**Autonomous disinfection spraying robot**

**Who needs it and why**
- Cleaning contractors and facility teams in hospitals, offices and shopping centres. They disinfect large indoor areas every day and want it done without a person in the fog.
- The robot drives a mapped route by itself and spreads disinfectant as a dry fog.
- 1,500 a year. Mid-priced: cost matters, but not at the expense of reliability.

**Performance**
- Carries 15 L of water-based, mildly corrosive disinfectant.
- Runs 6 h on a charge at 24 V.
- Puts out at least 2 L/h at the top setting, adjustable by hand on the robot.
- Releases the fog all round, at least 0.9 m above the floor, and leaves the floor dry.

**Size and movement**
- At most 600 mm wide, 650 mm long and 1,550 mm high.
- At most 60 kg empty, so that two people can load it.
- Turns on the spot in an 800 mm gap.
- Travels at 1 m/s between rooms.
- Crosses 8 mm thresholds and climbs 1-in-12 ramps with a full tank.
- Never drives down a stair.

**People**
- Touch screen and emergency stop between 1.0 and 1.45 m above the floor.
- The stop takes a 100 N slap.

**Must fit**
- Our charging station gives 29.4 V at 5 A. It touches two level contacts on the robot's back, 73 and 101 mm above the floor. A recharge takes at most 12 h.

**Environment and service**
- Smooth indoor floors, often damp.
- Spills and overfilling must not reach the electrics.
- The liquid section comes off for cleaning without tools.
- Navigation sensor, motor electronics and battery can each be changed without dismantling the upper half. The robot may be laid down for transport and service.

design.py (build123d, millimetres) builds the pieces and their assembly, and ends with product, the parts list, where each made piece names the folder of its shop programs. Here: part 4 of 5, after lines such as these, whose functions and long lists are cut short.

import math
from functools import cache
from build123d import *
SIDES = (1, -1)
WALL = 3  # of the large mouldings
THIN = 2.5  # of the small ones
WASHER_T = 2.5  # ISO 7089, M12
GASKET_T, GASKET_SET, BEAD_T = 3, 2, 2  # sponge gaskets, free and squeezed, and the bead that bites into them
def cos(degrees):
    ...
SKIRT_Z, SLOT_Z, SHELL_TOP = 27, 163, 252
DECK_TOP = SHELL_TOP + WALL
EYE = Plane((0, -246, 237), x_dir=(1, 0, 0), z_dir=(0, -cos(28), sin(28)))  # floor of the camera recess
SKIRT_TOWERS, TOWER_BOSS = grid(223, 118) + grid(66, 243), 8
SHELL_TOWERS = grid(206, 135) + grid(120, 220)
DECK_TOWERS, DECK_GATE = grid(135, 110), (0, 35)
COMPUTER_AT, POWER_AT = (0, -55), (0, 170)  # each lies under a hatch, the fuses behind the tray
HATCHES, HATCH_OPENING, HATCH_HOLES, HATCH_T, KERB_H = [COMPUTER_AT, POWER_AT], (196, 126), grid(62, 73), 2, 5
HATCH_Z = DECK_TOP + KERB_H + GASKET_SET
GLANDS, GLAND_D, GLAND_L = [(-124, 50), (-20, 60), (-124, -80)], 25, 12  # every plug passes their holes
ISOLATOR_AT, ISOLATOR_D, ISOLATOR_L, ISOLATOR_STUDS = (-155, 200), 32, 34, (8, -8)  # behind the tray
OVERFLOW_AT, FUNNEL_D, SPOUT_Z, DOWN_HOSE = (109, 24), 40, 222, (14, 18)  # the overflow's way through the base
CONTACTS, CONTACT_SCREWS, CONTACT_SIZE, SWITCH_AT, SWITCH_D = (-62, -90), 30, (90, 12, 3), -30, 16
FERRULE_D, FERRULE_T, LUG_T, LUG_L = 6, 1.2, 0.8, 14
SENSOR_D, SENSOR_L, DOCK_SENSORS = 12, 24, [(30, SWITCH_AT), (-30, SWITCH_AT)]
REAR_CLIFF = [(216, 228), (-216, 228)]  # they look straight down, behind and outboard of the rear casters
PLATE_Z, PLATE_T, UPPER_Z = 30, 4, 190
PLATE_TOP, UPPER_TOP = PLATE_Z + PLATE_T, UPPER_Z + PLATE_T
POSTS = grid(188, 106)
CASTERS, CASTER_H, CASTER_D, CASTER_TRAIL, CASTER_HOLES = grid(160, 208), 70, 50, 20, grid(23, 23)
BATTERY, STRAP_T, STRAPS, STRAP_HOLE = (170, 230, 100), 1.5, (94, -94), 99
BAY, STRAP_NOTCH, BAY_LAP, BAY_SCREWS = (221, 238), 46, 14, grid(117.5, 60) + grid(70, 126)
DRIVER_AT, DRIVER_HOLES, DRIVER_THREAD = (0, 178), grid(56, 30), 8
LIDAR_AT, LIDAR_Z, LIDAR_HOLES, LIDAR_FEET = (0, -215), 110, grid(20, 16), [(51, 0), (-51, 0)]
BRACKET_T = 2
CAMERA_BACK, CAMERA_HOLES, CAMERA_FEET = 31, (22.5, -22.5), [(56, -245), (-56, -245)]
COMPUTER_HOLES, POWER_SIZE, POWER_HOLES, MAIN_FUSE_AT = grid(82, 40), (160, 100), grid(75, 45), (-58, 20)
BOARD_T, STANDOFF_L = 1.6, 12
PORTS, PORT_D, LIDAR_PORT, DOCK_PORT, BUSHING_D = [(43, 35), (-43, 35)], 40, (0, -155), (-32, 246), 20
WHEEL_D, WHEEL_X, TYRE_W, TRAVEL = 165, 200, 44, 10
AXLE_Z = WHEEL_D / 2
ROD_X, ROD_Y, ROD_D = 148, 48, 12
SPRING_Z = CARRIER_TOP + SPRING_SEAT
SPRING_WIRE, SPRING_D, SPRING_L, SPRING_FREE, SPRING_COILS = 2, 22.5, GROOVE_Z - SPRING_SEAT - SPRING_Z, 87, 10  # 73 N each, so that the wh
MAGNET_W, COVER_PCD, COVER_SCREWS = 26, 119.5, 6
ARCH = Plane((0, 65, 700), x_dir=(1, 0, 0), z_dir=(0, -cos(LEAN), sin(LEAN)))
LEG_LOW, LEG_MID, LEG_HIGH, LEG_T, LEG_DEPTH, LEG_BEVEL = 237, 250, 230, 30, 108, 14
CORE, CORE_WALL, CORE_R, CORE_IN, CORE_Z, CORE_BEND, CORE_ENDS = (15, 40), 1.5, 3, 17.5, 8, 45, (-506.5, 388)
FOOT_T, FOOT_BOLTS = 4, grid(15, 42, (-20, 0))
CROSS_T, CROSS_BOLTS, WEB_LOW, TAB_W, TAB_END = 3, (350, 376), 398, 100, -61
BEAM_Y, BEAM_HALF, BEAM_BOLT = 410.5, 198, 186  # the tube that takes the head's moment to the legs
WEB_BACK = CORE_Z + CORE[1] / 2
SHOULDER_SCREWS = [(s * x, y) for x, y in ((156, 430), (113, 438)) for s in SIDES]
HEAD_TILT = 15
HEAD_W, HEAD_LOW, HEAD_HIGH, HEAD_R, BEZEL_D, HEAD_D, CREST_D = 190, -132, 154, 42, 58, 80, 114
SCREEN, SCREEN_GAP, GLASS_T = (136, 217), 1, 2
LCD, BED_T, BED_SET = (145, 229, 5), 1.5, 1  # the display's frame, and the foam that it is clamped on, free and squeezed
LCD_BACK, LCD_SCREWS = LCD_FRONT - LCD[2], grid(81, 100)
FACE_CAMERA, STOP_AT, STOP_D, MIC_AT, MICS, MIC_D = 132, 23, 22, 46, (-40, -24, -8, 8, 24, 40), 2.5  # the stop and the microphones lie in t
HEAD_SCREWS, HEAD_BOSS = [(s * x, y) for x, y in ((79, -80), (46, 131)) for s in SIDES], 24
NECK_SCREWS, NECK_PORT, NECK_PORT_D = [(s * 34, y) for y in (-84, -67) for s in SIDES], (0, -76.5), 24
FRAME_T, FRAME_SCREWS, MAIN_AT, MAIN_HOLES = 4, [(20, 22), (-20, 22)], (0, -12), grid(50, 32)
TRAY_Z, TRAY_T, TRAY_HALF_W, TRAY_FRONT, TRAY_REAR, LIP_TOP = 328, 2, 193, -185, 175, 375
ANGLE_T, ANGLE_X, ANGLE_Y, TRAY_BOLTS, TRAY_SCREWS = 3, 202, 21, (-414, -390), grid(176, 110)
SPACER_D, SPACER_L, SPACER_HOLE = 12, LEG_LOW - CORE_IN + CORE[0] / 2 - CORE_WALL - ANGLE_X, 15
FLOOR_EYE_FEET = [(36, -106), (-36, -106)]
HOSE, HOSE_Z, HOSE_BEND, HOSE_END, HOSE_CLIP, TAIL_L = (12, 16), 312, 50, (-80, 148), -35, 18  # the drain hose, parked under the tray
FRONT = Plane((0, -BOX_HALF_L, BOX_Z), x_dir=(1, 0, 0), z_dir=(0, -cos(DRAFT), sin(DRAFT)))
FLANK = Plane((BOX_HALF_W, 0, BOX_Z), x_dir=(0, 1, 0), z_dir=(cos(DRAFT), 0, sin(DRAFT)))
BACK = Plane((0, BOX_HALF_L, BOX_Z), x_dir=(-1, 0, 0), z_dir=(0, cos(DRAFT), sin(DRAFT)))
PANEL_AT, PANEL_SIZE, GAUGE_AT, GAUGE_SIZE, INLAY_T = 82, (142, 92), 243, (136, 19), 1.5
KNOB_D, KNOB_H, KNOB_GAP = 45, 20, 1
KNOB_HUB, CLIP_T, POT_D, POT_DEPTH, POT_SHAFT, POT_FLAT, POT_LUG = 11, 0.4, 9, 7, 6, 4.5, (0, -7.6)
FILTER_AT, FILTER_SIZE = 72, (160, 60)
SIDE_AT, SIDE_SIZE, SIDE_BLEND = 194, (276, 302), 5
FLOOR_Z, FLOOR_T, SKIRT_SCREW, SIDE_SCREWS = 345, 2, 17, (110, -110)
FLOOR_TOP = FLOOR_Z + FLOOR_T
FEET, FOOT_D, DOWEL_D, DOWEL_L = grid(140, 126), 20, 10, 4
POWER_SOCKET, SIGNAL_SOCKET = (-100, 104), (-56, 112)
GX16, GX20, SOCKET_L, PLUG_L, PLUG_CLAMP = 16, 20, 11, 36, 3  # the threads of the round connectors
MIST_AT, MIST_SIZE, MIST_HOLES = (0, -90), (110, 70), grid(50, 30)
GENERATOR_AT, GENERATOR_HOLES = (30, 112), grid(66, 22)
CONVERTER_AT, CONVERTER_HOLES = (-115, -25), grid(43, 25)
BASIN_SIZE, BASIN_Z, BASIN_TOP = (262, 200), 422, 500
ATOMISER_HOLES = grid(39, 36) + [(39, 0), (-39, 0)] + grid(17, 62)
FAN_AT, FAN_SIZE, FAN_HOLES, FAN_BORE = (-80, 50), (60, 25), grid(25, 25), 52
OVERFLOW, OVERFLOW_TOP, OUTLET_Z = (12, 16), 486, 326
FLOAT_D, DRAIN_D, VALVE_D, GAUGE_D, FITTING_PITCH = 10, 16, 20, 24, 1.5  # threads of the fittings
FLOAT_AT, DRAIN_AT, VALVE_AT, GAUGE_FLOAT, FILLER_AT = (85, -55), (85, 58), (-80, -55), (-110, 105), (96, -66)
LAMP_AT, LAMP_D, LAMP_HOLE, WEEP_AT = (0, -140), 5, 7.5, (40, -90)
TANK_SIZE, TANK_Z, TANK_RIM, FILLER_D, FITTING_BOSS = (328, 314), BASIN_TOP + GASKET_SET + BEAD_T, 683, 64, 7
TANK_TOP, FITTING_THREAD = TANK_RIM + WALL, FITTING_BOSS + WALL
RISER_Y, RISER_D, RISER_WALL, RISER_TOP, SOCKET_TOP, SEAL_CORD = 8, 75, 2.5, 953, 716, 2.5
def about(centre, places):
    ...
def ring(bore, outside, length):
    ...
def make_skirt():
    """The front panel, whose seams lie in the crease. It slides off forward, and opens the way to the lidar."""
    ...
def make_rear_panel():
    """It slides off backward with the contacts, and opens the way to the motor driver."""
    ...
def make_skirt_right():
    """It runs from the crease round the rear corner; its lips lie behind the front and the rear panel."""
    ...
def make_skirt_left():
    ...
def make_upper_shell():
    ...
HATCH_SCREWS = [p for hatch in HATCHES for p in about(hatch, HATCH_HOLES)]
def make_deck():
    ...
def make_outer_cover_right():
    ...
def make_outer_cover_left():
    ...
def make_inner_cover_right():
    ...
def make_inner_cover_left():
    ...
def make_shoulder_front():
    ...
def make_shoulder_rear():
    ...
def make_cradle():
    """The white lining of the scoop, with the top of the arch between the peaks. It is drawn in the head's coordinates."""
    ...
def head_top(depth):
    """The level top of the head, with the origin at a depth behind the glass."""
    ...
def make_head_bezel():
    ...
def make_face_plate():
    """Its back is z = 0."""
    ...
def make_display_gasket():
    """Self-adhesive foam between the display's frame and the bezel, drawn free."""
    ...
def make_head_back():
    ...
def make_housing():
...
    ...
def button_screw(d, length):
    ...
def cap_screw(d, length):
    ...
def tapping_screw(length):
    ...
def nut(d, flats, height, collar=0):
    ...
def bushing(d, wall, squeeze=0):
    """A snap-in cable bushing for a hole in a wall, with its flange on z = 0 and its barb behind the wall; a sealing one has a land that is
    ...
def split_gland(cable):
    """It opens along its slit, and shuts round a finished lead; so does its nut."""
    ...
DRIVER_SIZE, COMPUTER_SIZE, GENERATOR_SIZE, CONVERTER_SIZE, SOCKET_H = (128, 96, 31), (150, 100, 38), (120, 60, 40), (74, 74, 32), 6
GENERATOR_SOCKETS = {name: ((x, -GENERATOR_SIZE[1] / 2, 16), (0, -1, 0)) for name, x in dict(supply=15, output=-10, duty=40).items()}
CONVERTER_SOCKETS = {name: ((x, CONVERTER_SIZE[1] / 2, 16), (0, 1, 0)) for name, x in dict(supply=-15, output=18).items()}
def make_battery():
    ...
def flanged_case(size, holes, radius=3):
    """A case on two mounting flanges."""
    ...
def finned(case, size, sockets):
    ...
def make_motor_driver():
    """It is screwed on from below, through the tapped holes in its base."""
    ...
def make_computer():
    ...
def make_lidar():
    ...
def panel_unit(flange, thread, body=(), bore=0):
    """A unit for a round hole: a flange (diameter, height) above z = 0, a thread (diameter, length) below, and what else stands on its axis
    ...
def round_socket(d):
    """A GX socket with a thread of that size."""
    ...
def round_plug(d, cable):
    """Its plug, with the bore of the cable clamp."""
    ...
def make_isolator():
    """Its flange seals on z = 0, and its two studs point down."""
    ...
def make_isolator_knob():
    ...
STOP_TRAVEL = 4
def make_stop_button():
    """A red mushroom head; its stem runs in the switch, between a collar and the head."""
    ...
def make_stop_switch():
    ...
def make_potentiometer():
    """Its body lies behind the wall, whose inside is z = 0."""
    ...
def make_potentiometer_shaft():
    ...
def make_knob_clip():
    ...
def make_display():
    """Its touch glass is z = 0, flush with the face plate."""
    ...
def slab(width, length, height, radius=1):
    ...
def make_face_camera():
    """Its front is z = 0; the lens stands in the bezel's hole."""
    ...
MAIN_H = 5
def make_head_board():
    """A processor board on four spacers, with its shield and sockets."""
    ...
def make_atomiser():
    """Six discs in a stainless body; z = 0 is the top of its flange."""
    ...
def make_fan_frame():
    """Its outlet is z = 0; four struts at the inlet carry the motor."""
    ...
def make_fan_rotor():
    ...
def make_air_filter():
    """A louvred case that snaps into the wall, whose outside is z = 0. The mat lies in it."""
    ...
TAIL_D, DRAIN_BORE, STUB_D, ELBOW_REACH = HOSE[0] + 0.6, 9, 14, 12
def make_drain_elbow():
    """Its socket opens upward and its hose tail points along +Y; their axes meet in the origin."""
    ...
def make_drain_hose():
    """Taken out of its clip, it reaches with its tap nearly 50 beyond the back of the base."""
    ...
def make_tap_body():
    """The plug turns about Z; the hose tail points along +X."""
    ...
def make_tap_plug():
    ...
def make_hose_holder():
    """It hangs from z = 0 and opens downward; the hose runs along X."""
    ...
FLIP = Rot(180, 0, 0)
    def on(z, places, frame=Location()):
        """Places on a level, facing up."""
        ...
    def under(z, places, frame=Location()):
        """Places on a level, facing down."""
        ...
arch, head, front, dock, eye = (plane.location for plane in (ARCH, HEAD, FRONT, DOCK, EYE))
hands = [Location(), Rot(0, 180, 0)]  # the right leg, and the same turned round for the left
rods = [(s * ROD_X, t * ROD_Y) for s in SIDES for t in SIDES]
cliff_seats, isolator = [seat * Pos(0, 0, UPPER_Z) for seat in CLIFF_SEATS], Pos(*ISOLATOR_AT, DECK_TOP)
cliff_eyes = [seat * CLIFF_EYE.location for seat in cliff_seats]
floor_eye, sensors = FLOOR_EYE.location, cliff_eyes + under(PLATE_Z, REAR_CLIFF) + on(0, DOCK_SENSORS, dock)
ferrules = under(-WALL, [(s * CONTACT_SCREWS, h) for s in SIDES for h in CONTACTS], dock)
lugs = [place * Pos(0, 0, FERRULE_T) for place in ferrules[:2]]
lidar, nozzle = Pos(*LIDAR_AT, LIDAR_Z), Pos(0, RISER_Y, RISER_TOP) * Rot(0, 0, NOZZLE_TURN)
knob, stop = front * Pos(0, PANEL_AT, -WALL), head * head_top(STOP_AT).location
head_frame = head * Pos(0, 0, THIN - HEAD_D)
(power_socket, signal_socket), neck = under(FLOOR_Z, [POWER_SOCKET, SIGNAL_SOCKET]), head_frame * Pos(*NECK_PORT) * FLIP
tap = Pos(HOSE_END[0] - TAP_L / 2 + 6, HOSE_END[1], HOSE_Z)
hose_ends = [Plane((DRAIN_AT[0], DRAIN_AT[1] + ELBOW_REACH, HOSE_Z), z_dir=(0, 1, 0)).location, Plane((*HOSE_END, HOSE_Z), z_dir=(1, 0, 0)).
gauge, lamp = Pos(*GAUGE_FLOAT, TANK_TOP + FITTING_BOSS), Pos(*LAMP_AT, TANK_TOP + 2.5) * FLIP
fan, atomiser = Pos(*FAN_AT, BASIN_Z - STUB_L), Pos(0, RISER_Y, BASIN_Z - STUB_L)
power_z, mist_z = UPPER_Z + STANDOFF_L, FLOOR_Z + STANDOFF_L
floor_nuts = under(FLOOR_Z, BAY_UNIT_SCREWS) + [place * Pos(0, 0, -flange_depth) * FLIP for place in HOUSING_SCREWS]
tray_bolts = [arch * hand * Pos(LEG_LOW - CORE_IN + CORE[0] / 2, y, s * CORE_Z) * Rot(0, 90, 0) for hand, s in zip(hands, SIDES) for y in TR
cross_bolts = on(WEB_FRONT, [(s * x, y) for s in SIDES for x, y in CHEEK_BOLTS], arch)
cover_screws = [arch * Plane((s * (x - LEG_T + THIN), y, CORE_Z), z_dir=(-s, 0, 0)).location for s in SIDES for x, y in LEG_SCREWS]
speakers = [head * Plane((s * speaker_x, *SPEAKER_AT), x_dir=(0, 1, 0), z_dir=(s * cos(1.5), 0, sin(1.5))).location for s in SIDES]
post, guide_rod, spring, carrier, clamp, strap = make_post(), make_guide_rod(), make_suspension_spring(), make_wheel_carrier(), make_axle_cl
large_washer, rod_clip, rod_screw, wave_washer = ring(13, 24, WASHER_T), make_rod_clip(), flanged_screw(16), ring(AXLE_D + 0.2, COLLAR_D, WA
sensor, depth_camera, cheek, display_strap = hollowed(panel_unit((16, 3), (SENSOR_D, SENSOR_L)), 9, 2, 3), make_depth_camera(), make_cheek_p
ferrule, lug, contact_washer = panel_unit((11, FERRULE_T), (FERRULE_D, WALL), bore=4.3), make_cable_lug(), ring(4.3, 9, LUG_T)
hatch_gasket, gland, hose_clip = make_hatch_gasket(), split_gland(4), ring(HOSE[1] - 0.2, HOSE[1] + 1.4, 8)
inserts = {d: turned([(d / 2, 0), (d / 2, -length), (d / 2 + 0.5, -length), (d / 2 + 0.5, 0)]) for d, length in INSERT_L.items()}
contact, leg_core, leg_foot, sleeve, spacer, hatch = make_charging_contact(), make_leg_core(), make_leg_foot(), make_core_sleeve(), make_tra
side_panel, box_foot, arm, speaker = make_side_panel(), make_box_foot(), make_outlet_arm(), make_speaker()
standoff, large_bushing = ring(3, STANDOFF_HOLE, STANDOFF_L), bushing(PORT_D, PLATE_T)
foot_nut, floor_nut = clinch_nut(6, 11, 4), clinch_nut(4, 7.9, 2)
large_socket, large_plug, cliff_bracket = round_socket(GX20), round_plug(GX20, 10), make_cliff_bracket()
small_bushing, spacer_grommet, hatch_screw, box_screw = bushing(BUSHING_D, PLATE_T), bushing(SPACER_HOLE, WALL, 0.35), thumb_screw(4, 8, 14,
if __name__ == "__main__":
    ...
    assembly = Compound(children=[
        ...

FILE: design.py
        *[place * button_screw(4, 8) for place in under(PLATE_Z - PLATE_T, BAY_SCREWS)],  # Bay screw
        Pos(0, 0, PLATE_Z) * make_battery(),  # Battery-1
        *[Pos(0, y, PLATE_Z) * Rot(0, 0, 90 - s * 90) * strap for y, s in zip(STRAPS, SIDES)],  # Battery strap
        *[place * button_screw(4, 6) for place in on(PLATE_Z + STRAP_T, STRAP_SCREWS)],  # Strap screw
        Pos(*DRIVER_AT, PLATE_TOP) * make_motor_driver(),  # Motor driver-1
        *[place * button_screw(4, 10) for place in under(PLATE_Z, about(DRIVER_AT, DRIVER_HOLES))],  # Driver screw
        Pos(*LIDAR_AT, PLATE_TOP) * make_lidar_bracket(),  # Lidar bracket-1
        lidar * make_lidar(),  # Lidar-1
        *[place * button_screw(3, 6) for place in under(-BRACKET_T, LIDAR_HOLES, lidar)],  # Lidar screw
        *[place * floor_nut for place in on(PLATE_TOP + BRACKET_T, about(LIDAR_AT, LIDAR_FEET))],  # Lidar bracket nut
        *[place * button_screw(4, 10) for place in under(PLATE_Z, about(LIDAR_AT, LIDAR_FEET))],  # Lidar bracket screw
        make_skirt(),  # Skirt-1
        make_skirt_right(),  # Skirt right-1
        make_skirt_left(),  # Skirt left-1
        make_rear_panel(),  # Rear panel-1
        *[place * inserts[4] for place in under(PLATE_TOP, SKIRT_TOWERS)],  # Skirt insert
        *[place * button_screw(4, 10) for place in under(PLATE_Z, SKIRT_TOWERS)],  # Skirt screw
        *[dock * Pos(0, height) * contact for height in CONTACTS],  # Charging contact
        *[place * ferrule for place in ferrules],  # Contact ferrule
        *[place * lug for place in lugs],  # Cable lug
        *[place * Pos(0, 0, FERRULE_T) * contact_washer for place in ferrules[2:]],  # Contact washer
        *[place * Pos(0, 0, FERRULE_T + LUG_T) * button_screw(4, 8) for place in ferrules],  # Contact screw
        *[place * sensor for place in sensors],  # Range sensor
        *[place * nut(SENSOR_D, 18, 6) for place in [e * Pos(0, 0, -BRACKET_T) * FLIP for e in cliff_eyes] + on(PLATE_TOP, REAR_CLIFF) + under(-WALL, DOCK_SENSORS, dock)],  # Sensor nut
        dock * Pos(0, SWITCH_AT) * panel_unit((18, 1.5), (SWITCH_D, 14), [(12, 1.5, 2.5), (14, -26, -14)]),  # Power switch-1
        dock * Pos(0, SWITCH_AT, -WALL) * FLIP * nut(SWITCH_D, 19, 3),  # Switch nut-1
        Pos(0, 0, UPPER_Z) * make_upper_plate(),  # Upper plate-1
        *[place * rod_screw for place in on(UPPER_TOP, POSTS + rods)],  # Upper post screw
        *[place * foot_nut for place in under(UPPER_Z, LEG_BOLTS)],  # Clinch nut
        *[place * large_bushing for place in on(UPPER_TOP, PORTS)],  # Large bushing
        *[place * small_bushing for place in on(UPPER_TOP, [LIDAR_PORT, DOCK_PORT])],  # Small bushing
        *[seat * cliff_bracket for seat in cliff_seats],  # Cliff bracket
        *[place * button_screw(4, 6) for place in under(UPPER_Z - BRACKET_T, CLIFF_SCREWS)],  # Cliff bracket screw
        *[place * standoff for place in on(UPPER_Z, about(POWER_AT, POWER_HOLES))],  # Standoff
        Pos(*POWER_AT, power_z) * make_power_board(),  # Power board-1
        *[place * button_screw(3, 6) for place in on(power_z + BOARD_T, about(POWER_AT, POWER_HOLES))],  # Board screw
        Pos(*COMPUTER_AT, UPPER_TOP) * make_computer(),  # Computer-1
        *[place * button_screw(4, 6) for place in on(UPPER_TOP + 2, about(COMPUTER_AT, COMPUTER_HOLES))],  # Computer screw
        Pos(0, 0, UPPER_TOP) * make_camera_bracket(),  # Camera bracket-1
        *[place * depth_camera for place in (eye * Pos(0, 0, -CAMERA_BACK), floor_eye)],  # Depth camera
        *[place * button_screw(3, 6) for frame in (eye * Pos(0, 0, -CAMERA_BACK), floor_eye) for place in under(-BRACKET_T, [(x, 0) for x in CAMERA_HOLES], frame)],  # Camera screw
        *[place * button_screw(4, 6) for place in on(UPPER_TOP + BRACKET_T, CAMERA_FEET)],  # Camera bracket screw
        make_upper_shell(),  # Upper shell-1
        eye * Pos(0, 0, -WALL - INLAY_T) * make_camera_window(),  # Camera window-1
        *[place * button_screw(4, 8) for place in on(UPPER_TOP + WALL, SHELL_TOWERS)],  # Shell screw
        make_deck(),  # Deck-1
        *[place * button_screw(4, 8) for place in on(UPPER_TOP + WALL, DECK_TOWERS)],  # Deck screw
        Pos(*GLANDS[0], DECK_TOP) * split_gland(6),  # Power gland-1
        *[place * gland for place in on(DECK_TOP, GLANDS[1:])],  # Deck gland
        *[place * nut(GLAND_D, 31, 6) for place in under(SHELL_TOP, GLANDS)],  # Gland nut
        isolator * make_isolator(),  # Isolator-1
        isolator * make_isolator_knob(),  # Isolator knob-1
        isolator * Pos(0, 0, -WALL) * FLIP * nut(ISOLATOR_D, 37, 6),  # Isolator nut-1
        Pos(*OVERFLOW_AT, PLATE_Z - PLATE_T - 2) * ring(*DOWN_HOSE, SPOUT_Z + 14 - PLATE_Z + PLATE_T + 2),  # Down hose-1
        *[place * inserts[4] for place in on(HATCH_Z, HATCH_SCREWS)],  # Hatch insert
        *[place * hatch_gasket for place in on(HATCH_Z - GASKET_T, HATCHES)],  # Hatch gasket
        *[place * hatch for place in on(HATCH_Z, HATCHES)],  # Deck hatch
        *[place * hatch_screw for place in on(HATCH_Z + HATCH_T, HATCH_SCREWS)],  # Hatch screw
        *[arch * Pos(0, 0, CORE_Z) * hand * leg_core for hand in hands],  # Leg core
        *[place * Pos(0, 0, -CROSS_T - CORE[1]) * sleeve for place in cross_bolts],  # Core sleeve
        *[place * leg_foot for place in LEG_FEET],  # Leg foot
        *[place * cap_screw(6, 12) for place in on(UPPER_TOP + FOOT_T, LEG_BOLTS)],  # Foot bolt
        arch * make_cross_member(),  # Cross member-1
        arch * Pos(0, BEAM_Y, CORE_Z) * make_cross_tube(),  # Cross tube-1
        *[arch * Pos(0, 0, WEB_BACK - CORE[1] - CROSS_T / 2) * hand * Pos(0, 0, -CROSS_T / 2) * cheek for hand in hands],  # Cheek plate
        *[place * button_screw(5, 55) for place in cross_bolts],  # Cross bolt
        *[place * Pos(0, 0, -2 * CROSS_T - CORE[1]) * FLIP * nut(5, 8, 4.7, 1.5) for place in cross_bolts],  # Cross nut
        arch * make_inner_cover_right(),  # Inner cover right-1
        arch * make_inner_cover_left(),  # Inner cover left-1
        arch * make_outer_cover_right(),  # Outer cover right-1
        arch * make_outer_cover_left(),  # Outer cover left-1
        *[place * tapping_screw(16) for place in cover_screws],  # Leg screw
        arch * make_shoulder_front(),  # Shoulder front-1
        arch * make_shoulder_rear(),  # Shoulder rear-1
        *[place * tapping_screw(16) for place in under(WEB_BACK - THIN, SHOULDER_SCREWS, arch)],  # Shoulder screw
        head * make_cradle(),  # Cradle-1
        head * make_head_bezel(),  # Head bezel-1
        head * Pos(0, 0, -GLASS_T) * make_face_plate(),  # Face plate-1
        head * Pos(0, 0, -GLASS_T - THIN - BED_T) * make_display_gasket(),  # Display gasket-1
        head * make_display(),  # Display-1
        *[place * inserts[3] for place in under(LCD_BACK, LCD_SCREWS, head)],  # Display insert
        *[place * display_strap for place in under(LCD_BACK, [(0, y) for x, y in LCD_SCREWS[::2]], head)],  # Display strap
        *[place * button_screw(3, 6) for place in under(LCD_BACK - BRACKET_T, LCD_SCREWS, head)],  # Display screw
        head * Pos(0, FACE_CAMERA, -GLASS_T - THIN) * make_face_camera(),  # Face camera-1
        *[place * speaker for place in speakers],  # Speaker
        head * head_top(MIC_AT).location * Pos(0, 0, -THIN * cos(HEAD_TILT) - 3) * slab(90, 14, 3),  # Microphone array-1
        head * make_head_back(),  # Head back-1
        head * Pos(0, 121, -CREST_D) * FLIP * slab(70, 44, 0.4, 3),  # Warning label-1
        head_frame * make_head_frame(),  # Head frame-1
        *[place * button_screw(4, 8) for place in under(-HEAD_D, FRAME_SCREWS, head)],  # Frame screw
        head_frame * Pos(*MAIN_AT, FRAME_T) * make_head_board(),  # Head board-1
        *[place * button_screw(3, 8) for place in on(FRAME_T + MAIN_H, about(MAIN_AT, MAIN_HOLES), head_frame)],  # Head board screw
        stop * make_stop_switch(),  # Stop switch-1
        stop * make_stop_button(),  # Stop button-1
        stop * Pos(0, 0, -THIN * cos(HEAD_TILT)) * FLIP * nut(STOP_D, 26, 5),  # Stop nut-1
        *[place * tapping_screw(16) for place in under(-HEAD_BOSS - THIN, HEAD_SCREWS, head)],  # Head screw
        *[place * button_screw(4, 16) for place in under(-HEAD_D - WALL - CROSS_T, NECK_SCREWS, head)],  # Neck screw
        neck * large_socket,  # Neck socket-1
        neck * large_plug,  # Neck plug-1
        Pos(ANGLE_X, ANGLE_Y, TRAY_Z) * make_tray_bracket_right(),  # Tray bracket right-1
        Pos(-ANGLE_X, ANGLE_Y, TRAY_Z) * make_tray_bracket_left(),  # Tray bracket left-1
        *[place * Pos(0, 0, -CORE_WALL - SPACER_L) * spacer for place in tray_bolts],  # Tray spacer
        *[place * Pos(0, 0, CORE_IN - CORE[0] / 2 - LEG_T) * FLIP * spacer_grommet for place in tray_bolts],  # Spacer grommet
        *[place * button_screw(6, 40) for place in tray_bolts],  # Tray bolt
        *[place * Pos(0, 0, -CORE_WALL - SPACER_L - ANGLE_T) * FLIP * nut(6, 10, 5.2, 1.8) for place in tray_bolts],  # Tray nut
        Pos(0, 0, TRAY_Z) * make_tray(),  # Tray-1
        Pos(0, 0, TRAY_Z) * make_floor_camera_bracket(),  # Floor camera bracket-1
        *[place * button_screw(5, 12) for place in on(TRAY_Z + TRAY_T, about((0, ANGLE_Y), TRAY_SCREWS) + FLOOR_EYE_FEET)],  # Tray screw
        *[place * nut(5, 8, 4.7, 1.5) for place in under(TRAY_Z - ANGLE_T, about((0, ANGLE_Y), TRAY_SCREWS)) + under(TRAY_Z - BRACKET_T, FLOOR_EYE_FEET)],  # Bracket nut
        Pos(HOSE_CLIP, HOSE_END[1], TRAY_Z) * make_hose_holder(),  # Hose holder-1
        Pos(HOSE_CLIP, HOSE_END[1], TRAY_Z + TRAY_T) * button_screw(4, 8),  # Holder screw-1
        Pos(0, 0, FLOOR_Z) * make_box_floor(),  # Box floor-1
        *[place * floor_nut for place in floor_nuts],  # Floor nut
        *[place * standoff for place in on(FLOOR_Z, about(MIST_AT, MIST_HOLES))],  # Floor standoff
        *[place * box_foot for place in on(TRAY_Z + TRAY_T, FEET)],  # Box foot
        signal_socket * round_socket(GX16),  # Socket-1
        power_socket * large_socket,  # Power socket-1
        Pos(*SIGNAL_SOCKET, FLOOR_TOP) * nut(GX16, 19, 3),  # Socket nut-1
        *[place * nut(GX20, 23, 3) for place in on(FLOOR_TOP, [POWER_SOCKET]) + on(FRAME_T, [NECK_PORT], head_frame)],  # Large socket nut
        signal_socket * round_plug(GX16, 7),  # Plug-1
        power_socket * large_plug,  # Power plug-1
        Pos(*MIST_AT, mist_z) * make_mist_board(),  # Mist board-1
        *[place * button_screw(3, 8) for place in on(mist_z + BOARD_T, about(MIST_AT, MIST_HOLES))],  # Mist board screw
        Pos(*GENERATOR_AT, FLOOR_TOP) * finned(flanged_case(GENERATOR_SIZE, GENERATOR_HOLES), GENERATOR_SIZE, GENERATOR_SOCKETS),  # Ultrasonic generator-1
        Pos(*CONVERTER_AT, FLOOR_TOP) * finned(flanged_case(CONVERTER_SIZE, CONVERTER_HOLES), CONVERTER_SIZE, CONVERTER_SOCKETS),  # Mist converter-1
        *[place * button_screw(4, 6) for place in on(FLOOR_TOP + 2, BAY_UNIT_SCREWS)],  # Generator screw
        make_basin(),  # Basin-1
        *[place * button_screw(5, 16) for place in on(FLOOR_TOP + WALL, FEET)],  # Basin screw
        Pos(0, RISER_Y, BASIN_Z - GASKET_T) * make_atomiser_gasket(),  # Atomiser gasket-1
        atomiser * make_atomiser(),  # Atomiser-1
        *[place * tapping_screw(13) for place in under(-2, ATOMISER_HOLES, atomiser)],  # Atomiser screw
        fan * make_fan_frame(),  # Fan frame-1
        fan * make_fan_rotor(),  # Fan rotor-1
        *[place * tapping_screw(35) for place in under(-FAN_SIZE[1], FAN_HOLES, fan)],  # Fan screw
        Pos(*FLOAT_AT, BASIN_Z + WALL) * panel_unit((16, 3), (FLOAT_D, 14), [(8, 3, 48), (24, 16, 38)]),  # Basin float-1
        Pos(*FLOAT_AT, BASIN_Z) * FLIP * nut(FLOAT_D, 14, 4),  # Float nut-1
        Pos(*OVERFLOW_AT, OUTLET_Z) * make_overflow_pipe(),  # Overflow pipe-1
        Pos(*OVERFLOW_AT, BASIN_Z + WALL) * make_overflow_bell(),  # Overflow bell-1
        Pos(*DRAIN_AT, BASIN_Z + WALL) * panel_unit((24, 2), (DRAIN_D, 14), [(STUB_D, OUTLET_Z - BASIN_Z - WALL, -14)], DRAIN_BORE),  # Drain-1
        Pos(*DRAIN_AT, BASIN_Z) * FLIP * nut(DRAIN_D, 22, 5),  # Drain nut-1
        Pos(*DRAIN_AT, HOSE_Z) * make_drain_elbow(),  # Drain elbow-1
        Pos(0, 0, HOSE_Z) * make_drain_hose(),  # Drain hose-1
        *[place * Pos(0, 0, 3) * hose_clip for place in hose_ends],  # Hose clip
        tap * make_tap_body(),  # Tap body-1
        tap * make_tap_plug(),  # Tap plug-1
        Pos(0, 0, BASIN_TOP) * make_basin_gasket(),  # Basin gasket-1
        make_tank(),  # Tank-1
        Pos(*VALVE_AT, TANK_Z - FITTING_BOSS) * FLIP * panel_unit((28, 3), (VALVE_D, FITTING_THREAD), [(18, 3, 17), (40, 17, 45)], 8),  # Feed valve-1
        gauge * panel_unit((30, 5), (GAUGE_D, FITTING_THREAD), [(8, -184, -FITTING_THREAD), (20, -52, -30)]),  # Tank float-1
        Pos(*LAMP_AT, TANK_TOP) * bushing(LAMP_HOLE, WALL),  # Lamp grommet-1
        lamp * panel_unit((5.8, 1), (1, 4), [(LAMP_D, 1, 8.6)]),  # Tank lamp-1
        Pos(0, 0, TANK_RIM) * make_tank_top(),  # Tank top-1
        Pos(*FILLER_AT, TANK_TOP) * make_filler_cap(),  # Filler cap-1
        Pos(0, RISER_Y, SOCKET_TOP - SEAL_DEPTH + SEAL_CORD / 2) * Torus((RISER_D + SEAL_CORD) / 2, SEAL_CORD / 2),  # Riser seal-1
        Pos(0, RISER_Y, SOCKET_TOP) * make_seal_retainer(),  # Seal retainer-1
        make_housing(),  # Housing-1
        BACK.location * Pos(0, FILTER_AT) * make_air_filter(),  # Air filter-1
        *[Rot(0, 0, a) * FLANK.location * Pos(0, SIDE_AT, -WALL) * side_panel for a in (0, 180)],  # Side panel
        *[place * button_screw(4, 8) for place in HOUSING_SCREWS],  # Housing screw
        *[place * large_washer for place in under(TRAY_Z, FEET[:2])],  # Box washer
        *[place * box_screw for place in under(TRAY_Z - WASHER_T, FEET[:2])],  # Box screw
        front * Pos(0, GAUGE_AT, -INLAY_T) * make_level_window(),  # Level window-1
        knob * Pos(0, 0, WALL - INLAY_T) * make_knob_panel(),  # Knob panel-1
        knob * make_potentiometer(),  # Potentiometer-1
        knob * make_potentiometer_shaft(),  # Potentiometer shaft-1
        knob * Pos(0, 0, WALL) * nut(POT_D, 12, 2),  # Potentiometer nut-1
        knob * Pos(0, 0, WALL + KNOB_GAP) * make_knob(),  # Knob-1
        knob * Pos(0, 0, WALL + KNOB_GAP) * make_knob_clip(),  # Knob clip-1
        make_lid_right(),  # Lid right-1
        make_lid_left(),  # Lid left-1
        Pos(0, RISER_Y, TANK_TOP) * make_riser(),  # Riser-1
        Pos(0, RISER_Y, TANK_TOP) * make_collar(),  # Collar-1
        nozzle * make_nozzle_bowl(),  # Nozzle bowl-1
        nozzle * make_nozzle_top(),  # Nozzle top-1
        *[nozzle * Rot(0, 0, a) * ARM.location * arm for a in range(0, 360, 90)],  # Outlet arm
    ])

    # ------------------------------------------------------------ pieces

    WHITE, GREY, BLACK, NATURAL, ZINC = "#efede4 plastic", "#4a4a4a plastic", "#18181a plastic", "#e6e6df plastic", "zinc steel"

    MADE = [
        ("mild steel S235", "black paint", "Bottom plate, Battery tray, Leg core, Core sleeve, Cross tube, Leg foot, Tray bracket right, Tray bracket left"),
        ("structural steel S355", "black paint", "Cross member, Cheek plate"),
        ("mild steel S235", ZINC, "Caster bracket, Axle clamp, Battery strap, Lidar bracket, Camera bracket, Floor camera bracket, Cliff bracket, Display strap"),
        ("mild steel S235", "#efede4 paint", "Tray"),
        ("aluminium 5052-H32", "black paint", "Upper plate, Deck hatch"),
        ("aluminium 5052-H32", "aluminium", "Head frame"),
        ("aluminium 6061-T6", "aluminium", "Post, Wheel carrier, Tray spacer, Box foot"),
        ("aluminium A380", "aluminium", "Wheel hub, Hub cover"),
        ("hardened shaft steel", "steel", "Guide rod"),
        ("stainless steel 304", "stainless steel", "Box floor"),
        ("steel C45", "blackened steel", "Axle"),
        ("spring steel", "steel", "Suspension spring"),
        ("brass C260", "nickel", "Charging contact"),
        ("rubber NR", "black rubber", "Tyre"),
        ("foam", "black rubber", "Basin gasket, Atomiser gasket, Display gasket, Hatch gasket"),
        ("rubber EPDM", "black rubber", "Filler cap"),
        ("FR4", "green plastic", "Power board, Mist board, Hall board"),
        ("ABS", GREY, "Upper shell"),
        ("ABS", BLACK, "Deck"),
        ("ABS", WHITE, "Knob"),
        ("PC-ABS", GREY, "Inner cover right, Inner cover left, Shoulder front, Shoulder rear"),
        ("PC-ABS", "#26272a plastic", "Head bezel"),
        ("PC-ABS", WHITE, "Outer cover right, Outer cover left, Cradle, Head back"),
        ("acrylic", BLACK, "Face plate, Knob panel, Camera window"),
        ("PP", GREY, "Skirt, Skirt right, Skirt left, Rear panel"),
        ("PP", "#45443e plastic", "Level window"),  # clarified and smoked: dark until the tank's lamp is lit
        ("PP", NATURAL, "Basin, Overflow pipe, Overflow bell, Tank, Tank top, Seal retainer"),
        ("PP", "#2c2c30 plastic", "Lid right, Lid left"),
        ("PP", WHITE, "Housing, Side panel, Riser, Collar, Nozzle bowl, Nozzle top, Outlet arm"),
    ]
    STANDARD = {  # machine screws that don't run in a lock nut have a thread-locking patch
        "ISO7380 M3x6": "Lidar screw, Board screw, Camera screw, Display screw", "ISO7380 M3x8": "Head board screw, Mist board screw", "ISO7380 M3x12": "Hub screw",
        "ISO7380 M4x6": "Strap screw, Cliff bracket screw, Computer screw, Camera bracket screw, Generator screw",
        "ISO7380 M4x8": "Bracket screw, Bay screw, Contact screw, Shell screw, Deck screw, Frame screw, Housing screw, Holder screw",
        "ISO7380 M4x10": "Skirt screw, Driver screw, Lidar bracket screw", "ISO7380 M4x16": "Neck screw",
        "ISO7380 M5x12": "Caster screw, Tray screw", "ISO7380 M5x16": "Basin screw", "ISO7380 M5x55": "Cross bolt",
        "ISO7380 M6x40": "Tray bolt", "ISO4762 M6x12": "Foot bolt", "ISO4762 M6x20": "Clamp screw",
        "TAPPING 3.5x13": "Atomiser screw", "TAPPING 3.5x16": "Leg screw, Shoulder screw, Head screw", "TAPPING 3.5x35": "Fan screw",
        "ISO4032 M5": "Caster nut", "ISO7040 M5": "Cross nut, Bracket nut", "ISO7040 M6": "Tray nut", "ISO4035 M12x1": "Sensor nut",
        "CLINCH M4": "Floor nut, Lidar bracket nut", "CLINCH M6": "Clinch nut", "STANDOFF M3x12": "Standoff, Floor standoff", "INSERT M3x4": "Display insert", "INSERT M4x6": "Hatch insert, Skirt insert",
        "ISO7089 M4": "Contact washer", "ISO7089 M12": "Spring seat, Box washer", "DIN6799 10": "Rod clip", "LED 5": "Tank lamp",
        "BEARING 6002": "Bearing inner ring, Bearing outer ring", "ORING 75x2.5": "Riser seal",
    }

    def thread(male, d, pitch, start, end, at=(0, 0)):
        return {"male": male, "d": d, "pitch": pitch, "from": [*at, start], "to": [*at, end]}

    def unit(name, material, finish, grams, *threads):
        return {"bought": name, "material": material, "finish": finish, "grams": grams, **({"threads": list(threads)} if threads else {})}

    def panel_nut(d, pitch, height, grams, material="brass C360", finish="nickel"):
        return unit(f"panel nut M{d}x{pitch}", material, finish, grams, thread(False, d, pitch, 0, height))

    CASTER, MOTOR = "swivel caster 50 mm, ball race, polyurethane tread, 40 kg", "frameless outer-rotor brushless motor 24 V 150 W, 4.5 N m, 12 N m peak"
    ENCODER, STOP = "magnetic ring encoder 4096 counts", "emergency stop button 22 mm, latching, 2 NC"
    POT, FAN = "sealed potentiometer 50k, 280 degrees, 6 mm flatted shaft", "fan 60 x 25 with sealed brushless motor, 24 V 4 W"
    TAP, ROD_SCREW = "plug tap with 12 mm hose tail and FKM seals", unit("flanged button screw M6x16 to ISO 7380-2", "bolt steel 23MnB4", ZINC, 5, thread(True, 6, 1, 0, -16))
    ISOLATOR = "rotary battery isolator 48 V 50 A, sealed to its panel, for a 32 mm hole"
    BOUGHT = {
        "Caster plate": unit(CASTER, "mild steel S235", ZINC, 85), "Caster fork": unit(CASTER, "mild steel S235", ZINC, 90), "Caster wheel": unit(CASTER, "TPU", "grey rubber", 45),
        "Lower post screw": ROD_SCREW, "Upper post screw": ROD_SCREW,
        "Guide bush": unit("linear ball bushing LM12UU, 12 x 21 x 30, sealed", "bearing steel 100Cr6", "steel", 42),
        "Rebound buffer": unit("rubber buffer sleeve 11.5 x 28 x 8.5", "rubber NR", "black rubber", 4.8),
        "Bump sleeve": unit("polyurethane spring sleeve 12 x 17, 90 Shore A", "TPU", "#b5482a plastic", 5.5),
        "Wave washer": unit("wave spring washer 15.2 x 20 x 0.25", "spring steel", "blackened steel", 0.3) | {"flexible": True},
        "Contact ferrule": unit("flanged brass spacer 4.3 x 6 x 3", "brass C360", "nickel", 1.2), "Cable lug": unit("crimp ring terminal M4, 1.5 mm2", "copper", "nickel", 1),
        "Range sensor": unit("infrared range sensor M12, 20 to 600 mm, 5 V 0.1 W, on a serial bus", "PBT-GF30", BLACK, 9, thread(True, SENSOR_D, 1, 0, -SENSOR_L)),
        "Axle sleeve": unit("silicone cable sleeving, 8 outside", "silicone", "black rubber", 0.8), "Slot grommet": unit("cable grommet for an 8 mm slot", "silicone", "black rubber", 0.1),
        "Knob clip": unit("knob spring clip for a 6 mm flatted shaft", "stainless spring steel 301", "steel", 0.4) | {"flexible": True},
        "Motor stator": unit(MOTOR, "electrical steel M270-35A", "copper", 1050), "Motor rotor": unit(MOTOR, "mild steel S235", "steel", 320),
        "Encoder head": unit(ENCODER, "PBT-GF30", BLACK, 4), "Encoder ring": unit(ENCODER, "stainless steel 430", "blackened steel", 12),
        "Battery": unit("lithium battery pack 25.9 V 50 Ah, 70 cells 21700, with protection board, fuse and thermistor", "PC-ABS V0", "#1d62c4 plastic", 6300),
        "Motor driver": unit("two-channel hub servo motor driver 24 V, 15 A peak each, CAN, enable input, shorts the phases when unpowered", "aluminium 6063-T6", "black paint", 430,
                             *[thread(False, 4, 0.7, 0, DRIVER_THREAD, at) for at in DRIVER_HOLES]),
        "Computer": unit("navigation computer 12 V 12 W with inertial sensor and fan", "aluminium 6063-T6", "dark grey paint", 620),
        "Lidar": unit("2D lidar sensor 12 V 3 W", "PC", BLACK, 170, *[thread(False, 3, 0.5, 0, 7, at) for at in LIDAR_HOLES]),
        "Depth camera": unit("depth camera 5 V 2 W", "aluminium 6061-T6", "black paint", 75, *[thread(False, 3, 0.5, 0, 7, (x, 0)) for x in CAMERA_HOLES]),
        "Power switch": unit("latching power switch 16 mm, 36 V 5 A", "stainless steel 304", "stainless steel", 14, thread(True, SWITCH_D, 1, 0, -14)),
        "Switch nut": panel_nut(SWITCH_D, 1, 3, 2.8), "Socket nut": panel_nut(GX16, 1, 3, 2.8), "Large socket nut": panel_nut(GX20, 1, 3, 3.7), "Potentiometer nut": panel_nut(POT_D, 0.75, 2, 1),
        "Stop nut": panel_nut(STOP_D, 1.5, 5, 1.2, "PA6", BLACK), "Float nut": panel_nut(FLOAT_D, 1.5, 4, 0.3, "PP", NATURAL),
        "Drain nut": panel_nut(DRAIN_D, FITTING_PITCH, 5, 1, "PP", NATURAL),
        "Large bushing": unit("cable grommet for a 40 mm hole", "TPE", "black rubber", 2), "Small bushing": unit("cable grommet for a 20 mm hole in 4 mm", "TPE", "black rubber", 1),
        "Lamp grommet": unit("grommet for a 7.5 mm hole in 3 mm", "silicone", "black rubber", 0.3), "Spacer grommet": unit("sealing grommet for a 12 mm rod, for a 15 mm hole in 3 mm", "silicone", "black rubber", 0.7),
        **{name: unit(f"split cable gland M25 for leads with plugs, with a slit insert for a {d} mm cable", "PA6", BLACK, 16, thread(True, GLAND_D, 1.5, 0, -GLAND_L)) for name, d in (("Power gland", 6), ("Deck gland", 4))},
        "Gland nut": unit("split lock nut M25x1.5", "PA6", BLACK, 2.4, thread(False, GLAND_D, 1.5, 0, 6)),
        "Isolator": unit(ISOLATOR, "PA6-GF30", BLACK, 60, thread(True, ISOLATOR_D, 1.5, 0, -14)), "Isolator knob": unit(ISOLATOR, "PA6-GF30", "#c0281e plastic", 11),
        "Isolator nut": panel_nut(ISOLATOR_D, 1.5, 6, 2.6, "PA6", BLACK),
        "Hatch screw": unit("knurled thumb screw M4x8", "stainless steel 304", "blackened steel", 9, thread(True, 4, 0.7, 0, -8)),
        "Box screw": unit("knurled thumb screw M5x8", "stainless steel 304", "blackened steel", 29, thread(True, 5, 0.8, 0, -8)),
        "Display": unit("10.1 inch touch display 1280 x 800, 3 W", "glass", "#1565d8 plastic", 380),
        "Face camera": unit("camera module 5 V", "FR4", BLACK, 5), "Microphone array": unit("microphone array module, sealed to its holes by waterproof membranes", "FR4", "green plastic", 6),
        "Speaker": unit("speaker 4 ohm 3 W", "ABS", BLACK, 22), "Head board": unit("processor module 12 V 6 W with amplifier", "FR4", "green plastic", 85),
        "Stop switch": unit(STOP, "PA6", "#e3c21a plastic", 28, thread(True, STOP_D, 1.5, 0, -14)), "Stop button": unit(STOP, "PA6", "#c0281e plastic", 8),
        "Warning label": unit("printed warning label 70 x 44, against leaning on the head", "PC", "#e3c21a plastic", 1.5),
        "Socket": unit("round panel socket GX16, keyed, 5 pins", "zinc", "nickel", 10, thread(True, GX16, 1, 0, -SOCKET_L)),
        "Plug": unit("round cable plug GX16, keyed, 5 pins", "zinc", "nickel", 16),
        "Power socket": unit("round panel socket GX20, keyed, 2 pins, 15 A", "zinc", "nickel", 16, thread(True, GX20, 1, 0, -SOCKET_L)),
        "Power plug": unit("round cable plug GX20, keyed, 2 pins, 15 A", "zinc", "nickel", 26),
        "Neck socket": unit("round panel socket GX20, keyed, 12 pins", "zinc", "nickel", 16, thread(True, GX20, 1, 0, -SOCKET_L)),
        "Neck plug": unit("round cable plug GX20, keyed, 12 pins, 10 mm cable clamp", "zinc", "nickel", 26),
        "Mist converter": unit("potted buck-boost converter, 18 to 36 V in, 24 V 6.3 A out", "aluminium 6063-T6", "aluminium", 300),
        "Air filter": unit("snap-in filter grille with washable droplet mat, for a 160 x 60 opening", "PP", WHITE, 48),
        "Ultrasonic generator": unit("ultrasonic driver 1.7 MHz, 24 V 130 W, on its heat sink, with duty input and thermal cut-out", "aluminium 6063-T6", "aluminium", 420),
        "Atomiser": unit("ultrasonic atomiser, six 20 mm discs, 2.6 L/h", "stainless steel 316", "stainless steel", 570),
        "Fan frame": unit(FAN, "PBT-GF30", BLACK, 50), "Fan rotor": unit(FAN, "PBT-GF30", BLACK, 18),
        "Basin float": unit("float switch M10, 48 mm, with seal", "PP", NATURAL, 14, thread(True, FLOAT_D, 1.5, 0, -14)),
        "Tank float": unit("reed-chain level sensor M24, 184 mm, with seal", "PP", NATURAL, 30, thread(True, GAUGE_D, FITTING_PITCH, 0, -FITTING_THREAD)),
        "Drain": unit("drain fitting M16 with seal and 14 mm stem", "PP", NATURAL, 12, thread(True, DRAIN_D, FITTING_PITCH, 0, -14)),
        "Drain elbow": unit("push-fit elbow, 14 mm stem to 12 mm hose tail, FKM seal", "PP", BLACK, 9),
        "Drain hose": unit("silicone hose 12 x 16", "silicone", "black rubber", 23) | {"tube": HOSE[1]},
        "Down hose": unit("silicone hose 14 x 18", "silicone", "black rubber", 25) | {"tube": DOWN_HOSE[1]},
        "Hose clip": unit("ear clip for a 16 mm hose", "stainless steel 304", "stainless steel", 2.6),
        "Hose holder": unit("pipe clip 16 mm with M4 thread", "PP", BLACK, 1.5, thread(False, 4, 0.7, 0, -7)),
        "Tap body": unit(TAP, "PP", BLACK, 7), "Tap plug": unit(TAP, "PP", BLACK, 3),
        "Feed valve": unit("float valve M20 with FKM seal", "PP", NATURAL, 35, thread(True, VALVE_D, FITTING_PITCH, 0, -FITTING_THREAD)),
        "Potentiometer": unit(POT, "zinc", "steel", 12, thread(True, POT_D, 0.75, 0, 7)), "Potentiometer shaft": unit(POT, "brass C360", "brass", 5),
    }
    pieces = {name: {"folder": name.lower().replace(" ", "_"), "material": material, "finish": finish} for material, finish, names in MADE for name in names.split(", ")}
    pieces |= {name: {"bought": size} for size, names in STANDARD.items() for name in names.split(", ")} | BOUGHT
    for name in ("Mist board screw", "Head board screw", "Generator screw", "Housing screw", "Box washer", "Basin screw", "Atomiser screw", "Fan screw", "Tray screw", "Holder screw", "Contact screw"):  # disinfectant or its fog may reach these
        pieces[name] = {"bought": f"{pieces[name]['bought']} A2", "material": "stainless steel 304", "finish": "stainless steel"}
    for name in ("Floor nut", "Floor standoff"):  # the hardened kind, for stainless sheet
        pieces[name] |= {"material": "stainless steel 420", "finish": "stainless steel"}
    pieces["Caster nut"] |= {"material": "mild steel S235"}  # welded on bare, and plated with its bracket

    # ------------------------------------------------------------ bodies, joints and joins

    def some(name, count, group=0):
        """The names of a group of copies."""
        return [f"{name}-{group * count + k + 1}" for k in range(count)]

    def pairs(first, second, how):
        return [[a, b, how] for a, b in zip(first, second * len(first) if len(second) == 1 else second)]

    NAMES = ("right", "left")  # as seen from the front
    bodies, joints, joins, stops, springs, drives = {"frame": []}, [], [], [], [], []
    for k, (side, s) in enumerate(zip(NAMES, SIDES)):
        one = lambda *names: [f"{name}-{k + 1}" for name in names]
        bodies[f"{side} carrier"] = (one("Wheel carrier", "Axle clamp", "Axle", "Axle sleeve", "Slot grommet", "Motor stator", "Hall board", "Encoder head", "Wave washer")
                                     + some("Guide bush", 4, k) + some("Spring seat", 2, k) + some("Clamp screw", 4, k) + some("Bearing inner ring", 2, k))
        bodies[f"{side} wheel"] = one("Wheel hub", "Motor rotor", "Tyre", "Hub cover", "Encoder ring") + some("Bearing outer ring", 2, k) + some("Hub screw", COVER_SCREWS, k)
        joints += [{"name": f"{side} suspension", "type": "slide", "on": "frame", "moves": f"{side} carrier", "at": [s * ROD_X, ROD_Y, AXLE_Z], "axis": [0, 0, 1], "range": [-TRAVEL, TRAVEL]},
                   {"name": f"{side} wheel", "type": "hinge", "on": f"{side} carrier", "moves": f"{side} wheel", "at": [s * WHEEL_X, 0, AXLE_Z], "axis": [1, 0, 0]}]
        stops += [{"joint": f"{side} suspension", "at": -TRAVEL, "between": [*one("Wheel carrier"), some("Rebound buffer", 2, k)[0]]},
                  {"joint": f"{side} suspension", "at": TRAVEL, "between": [some(name, 2, k)[0] for name in ("Spring seat", "Bump sleeve")]}]
        springs += [{"copy": copy, "from": ["frame", [x, y, SPRING_Z + SPRING_L]], "to": [f"{side} carrier", [x, y, SPRING_Z]]} for copy, (x, y) in zip(some("Suspension spring", 2, k), rods[2 * k:])]
        drives += [{"joint": f"{side} wheel", "by": one("Motor stator", "Motor rotor"), "rated": 4.5, "peak": 12, "speed": 840}]
        joins += pairs(one("Axle sleeve", "Slot grommet"), one("Axle"), "glue")  # with the silicone that seals the cable's way
        joins += pairs(some("Guide bush", 4, k), one("Wheel carrier"), "glue")  # with retaining compound, which sets while they run on their rods
        joins += pairs(one("Motor stator"), one("Axle"), "press")
        joins += pairs(some("Bearing outer ring", 2, k), one("Hub cover", "Wheel hub"), "press") + pairs(one("Hall board", "Encoder head"), one("Motor stator"), "glue")
        joins += pairs(one("Motor rotor", "Tyre", "Encoder ring"), one("Wheel hub", "Wheel hub", "Hub cover"), "glue")
        joins += pairs(some("Spacer grommet", 2, k), [f"Inner cover {side}-1"], "snap")
        joins += pairs(one("Leg foot") + some("Core sleeve", 3, k), one("Leg core") * 3 + ["Cross tube-1"], "weld")
    for k, (x, y) in enumerate(CASTERS, 1):
        joins += pairs(some("Caster nut", 4, k - 1), [f"Caster bracket-{k}"], "weld")
        bodies |= {f"caster fork {k}": [f"Caster fork-{k}"], f"caster wheel {k}": [f"Caster wheel-{k}"]}
        joints += [{"name": f"caster swivel {k}", "type": "hinge", "on": "frame", "moves": f"caster fork {k}", "at": [x, y, CASTER_H - 11], "axis": [0, 0, 1]},
                   {"name": f"caster roll {k}", "type": "hinge", "on": f"caster fork {k}", "moves": f"caster wheel {k}", "at": [x, y + CASTER_TRAIL, CASTER_D / 2], "axis": [1, 0, 0]}]
    bodies |= {"knob": ["Knob-1", "Knob clip-1", "Potentiometer shaft-1"], "fan": ["Fan rotor-1"], "stop button": ["Stop button-1"], "tap plug": ["Tap plug-1"], "isolator knob": ["Isolator knob-1"]}
    joints += [{"name": "mist knob", "type": "hinge", "on": "frame", "moves": "knob", "at": knob.position, "axis": -FRONT.z_dir, "range": [-140, 140], "holds_by": ["Potentiometer shaft-1", "Potentiometer-1"]},
               {"name": "mist fan", "type": "hinge", "on": "frame", "moves": "fan", "at": (fan * Pos(0, 0, -12)).position, "axis": [0, 0, 1]},
               {"name": "drain tap", "type": "hinge", "on": "frame", "moves": "tap plug", "at": tap.position, "axis": [0, 0, 1], "range": [0, 90], "holds_by": ["Tap plug-1", "Tap body-1"]},
               {"name": "isolator", "type": "hinge", "on": "frame", "moves": "isolator knob", "at": isolator.position, "axis": [0, 0, 1], "range": [0, 90], "holds_by": ["Isolator knob-1", "Isolator-1"]},
               {"name": "stop", "type": "slide", "on": "frame", "moves": "stop button", "at": stop.position, "axis": [0, 0, -1], "range": [0, STOP_TRAVEL], "holds_by": ["Stop button-1", "Stop switch-1"]}]
    stops += [{"joint": "stop", "at": at, "between": ["Stop button-1", "Stop switch-1"]} for at in (0, STOP_TRAVEL)]
    drives += [{"joint": "mist fan", "by": ["Fan frame-1", "Fan rotor-1"], "rated": 0.006, "peak": 0.012, "speed": 27000}]
    joins += pairs(some("Clinch nut", 8) + some("Standoff", 4), ["Upper plate-1"], "press") + pairs(some("Floor standoff", 4) + some("Floor nut", len(floor_nuts)), ["Box floor-1"], "press")
    joins += pairs(some("Large bushing", 2) + some("Small bushing", 2), ["Upper plate-1"], "snap") + [["Air filter-1", "Housing-1", "snap"], ["Cross tube-1", "Cross member-1", "weld"]]
    joins += pairs(some("Lidar bracket nut", 2), ["Lidar bracket-1"], "press")
    joins += pairs(some("Bump sleeve", 4), some("Guide rod", 4), "press") + pairs(some("Rebound buffer", 4), some("Guide rod", 4), "press")
    joins += pairs(some("Hatch insert", 8), ["Deck-1"], "stake") + pairs(some("Display insert", 4), ["Head bezel-1"], "stake")  # heat-staked: the plastic melts into their knurls
    panels = {"Skirt right": (1, 3), "Skirt left": (2, 4), "Rear panel": (5, 6), "Skirt": (7, 8)}  # and the towers of each
    joins += [[f"Skirt insert-{k}", f"{panel}-1", "stake"] for panel, numbers in panels.items() for k in numbers]
    joins += pairs(some("Hatch gasket", 2), some("Deck hatch", 2), "glue")
    joins += pairs(["Overflow pipe-1", "Overflow bell-1"], ["Basin-1"], "weld")
    joins += [["Down hose-1", "Deck-1", "press"], ["Drain elbow-1", "Drain-1", "press"]] + pairs(["Drain elbow-1", "Tap body-1"], ["Drain hose-1"], "press")
    joins += pairs(some("Hose clip", 2), ["Drain hose-1"], "crimp") + [["Hose holder-1", "Drain hose-1", "clamp"]]
    joins += pairs(["Face plate-1", "Display gasket-1", "Face camera-1", "Microphone array-1", *some("Speaker", 2)], ["Head bezel-1"], "glue")
    joins += pairs(["Camera window-1", "Display-1", "Warning label-1"], ["Upper shell-1", "Display gasket-1", "Head back-1"], "glue")
    joins += pairs(["Level window-1", *some("Side panel", 2)], ["Housing-1"], "weld") + pairs(["Lid right-1", "Lid left-1"], ["Housing-1"], "rests")
    joins += pairs(["Tank-1", "Seal retainer-1"], ["Tank top-1"], "weld") + pairs(["Riser-1", "Nozzle top-1", *some("Outlet arm", 4)], ["Nozzle bowl-1"], "weld") + [["Collar-1", "Riser-1", "weld"]]
    joins += pairs(["Filler cap-1", "Riser seal-1"], ["Tank top-1"], "press") + [["Lamp grommet-1", "Tank top-1", "snap"], ["Tank lamp-1", "Lamp grommet-1", "press"]]
    joins += [["Knob clip-1", "Knob-1", "press"], ["Knob clip-1", "Potentiometer shaft-1", "clamp"]]
    joins += [["Riser-1", "Riser seal-1", "press"]]  # it stands on the socket's floor, and the squeezed O-ring lets it be pulled out by hand
    joins += pairs(["Plug-1", "Power plug-1", "Neck plug-1"], ["Socket-1", "Power socket-1", "Neck socket-1"], "press")

    # ------------------------------------------------------------ order of assembly

    ABOVE, BELOW, AHEAD, BEHIND = Vector(0, 0, 1), Vector(0, 0, -1), Vector(0, -1, 0), Vector(0, 1, 0)

    def put(copies, way=None, travel=40):
        copies = [c if c[0] == "@" or c[-1].isdigit() else f"{c}-1" for c in ([copies] if isinstance(copies, str) else copies)]
        return {"put": copies, **({"from": list(way), "travel": travel} if way else {})}

    def group(name, *steps):
        return {"group": name, "steps": list(steps)}

    order = [put("Bottom plate"), put(some("Range sensor", 2, 1), BELOW), put(some("Sensor nut", 2, 1), ABOVE)]
    for k, seat in enumerate(CASTER_SEATS):
        one, screws = lambda *names: [f"{name}-{k + 1}" for name in names], some("Caster screw", 4, k)
        order += [group(f"caster {k}", put(one("Caster bracket")), put(some("Caster nut", 4, k), ABOVE), put(one("Caster plate", "Caster fork", "Caster wheel"), BELOW, 60),
                        *[{"put": pair, "path": [list(BELOW * 13), list(seat.y_axis.direction * 60 * s)]} for pair, s in zip((screws[:2], screws[2:]), SIDES)]), put(f"@caster {k}", ABOVE, 60)]
    order += [put(some("Bracket screw", 16), ABOVE), put(some("Post", 4) + some("Guide rod", 4), ABOVE), put(some("Lower post screw", 8), BELOW, 20), put(some("Rebound buffer", 4), ABOVE, 170)]
    for k, (side, s) in enumerate(zip(NAMES, SIDES)):
        one, out = lambda *names: [f"{name}-{k + 1}" for name in names], Vector(s, 0, 0)
        inboard, outboard = ([f"Bearing inner ring-{2 * k + i}", f"Bearing outer ring-{2 * k + i}"] for i in (1, 2))
        order += [group(f"{side} rotor", put(one("Wheel hub")), put(outboard, -out), put(one("Motor rotor"), -out), put(one("Tyre"), out, 60)),
                  group(f"{side} cover", put(one("Hub cover")), put(inboard, out), put(one("Encoder ring"), out)),
                  group(f"{side} motor", put(one("Axle")), put(one("Axle sleeve"), -out, 70), put(one("Slot grommet"), ABOVE), put(one("Motor stator"), out), put(one("Hall board", "Encoder head"), -out, 80),
                        put(f"@{side} rotor", out, 60), put(one("Wave washer"), -out, 80), put(f"@{side} cover", -out, 80), put(some("Hub screw", COVER_SCREWS, k), -out, 20)),
                  group(f"{side} drive", put(one("Wheel carrier")), put(some("Guide bush", 4, k)[::2], ABOVE), put(some("Guide bush", 4, k)[1::2], BELOW)), put(f"@{side} drive", ABOVE, 150)]
    order += [
        put(some("Spring seat", 4), ABOVE, 70), put(some("Bump sleeve", 4), ABOVE, 70), put(some("Suspension spring", 4), ABOVE, 70), put(some("Spring seat", 4, 1), ABOVE), put(some("Rod clip", 4), Vector(-1, 0, 0), 20),
        put("@right motor", BELOW, 150), put("@left motor", BELOW, 150), put(some("Axle clamp", 2), BELOW, 60), put(some("Clamp screw", 8), BELOW, 70),
        group("battery", put("Battery tray"), put("Battery", ABOVE), put(some("Battery strap", 2), ABOVE, 110), put(some("Strap screw", 4), ABOVE)), put("@battery", BELOW, 120), put(some("Bay screw", 8), BELOW),
        group("camera", put("Camera bracket"), put("Depth camera", EYE.z_dir), put(some("Camera screw", 2), -EYE.z_dir, 12)),
        *[group(f"cliff sensor {k}", put(f"Cliff bracket-{k}"), put(f"Range sensor-{k}", place.z_axis.direction), put(f"Sensor nut-{k}", -place.z_axis.direction)) for k, place in enumerate(cliff_eyes, 1)],
        group("upper plate", put("Upper plate"), put(some("Clinch nut", 8), BELOW), put(some("Standoff", 4), BELOW), put(some("Large bushing", 2) + some("Small bushing", 2), ABOVE),
              put("Power board", ABOVE), put(some("Board screw", 4), ABOVE), put("Computer", ABOVE), put(some("Computer screw", 4), ABOVE), put("@camera", ABOVE), put(some("Camera bracket screw", 2), ABOVE),
              put("@cliff sensor 1", BELOW, 50), put("@cliff sensor 2", BELOW, 50), put(some("Cliff bracket screw", 4), BELOW)),
        put("@upper plate", ABOVE), put(some("Upper post screw", 8), ABOVE),
        group("shell", put("Upper shell"), put("Camera window", -EYE.z_dir, 20)), put("@shell", ABOVE, 100), put(some("Shell screw", 8), ABOVE, 70),
        *[step for k in (1, 2) for step in (group(f"leg {k}", put(f"Leg foot-{k}"), put(f"Leg core-{k}", ARCH.y_dir), put(some("Core sleeve", 3, k - 1)[:2], ARCH.z_dir, 50)), put(f"@leg {k}", ABOVE, 80))], put(some("Foot bolt", 8), ABOVE, 70),
        group("deck", put("Deck"), put(some("Hatch insert", 8) + some("Deck gland", 2) + ["Power gland-1"], ABOVE), put(["Isolator-1", "Isolator knob-1"], ABOVE, 50), put(some("Gland nut", 3) + ["Isolator nut-1"], BELOW)),
        {"put": ["@deck"], "path": [list(ABOVE * 64), list(ARCH.y_dir * 860)]}, put(some("Deck screw", 4), ABOVE, 70), put("Down hose", BELOW, 220),
        group("cross member", put("Cross tube"), put(some("Core sleeve", 6)[2::3], ARCH.z_dir, 50), put("Cross member", ARCH.z_dir)),
        put("@cross member", ARCH.z_dir, 60), put(some("Cross bolt", 6), ARCH.z_dir, 60), put(some("Cheek plate", 2), -ARCH.z_dir, 20), put(some("Cross nut", 6), -ARCH.z_dir, 20),
    ]
    for k, (side, s) in enumerate(zip(NAMES, SIDES)):
        out = Vector(s, 0, 0)
        order += [group(f"{side} inner cover", put(f"Inner cover {side}"), put(some("Spacer grommet", 2, k), -out)), {"put": [f"@{side} inner cover"], "path": [list(out * -45), list(AHEAD * 400)]},
                  put(some("Tray spacer", 2, k), -out), put(f"Tray bracket {side}", -out), put(some("Tray bolt", 2, k), out, 50), put(some("Tray nut", 2, k), -out, 20)]
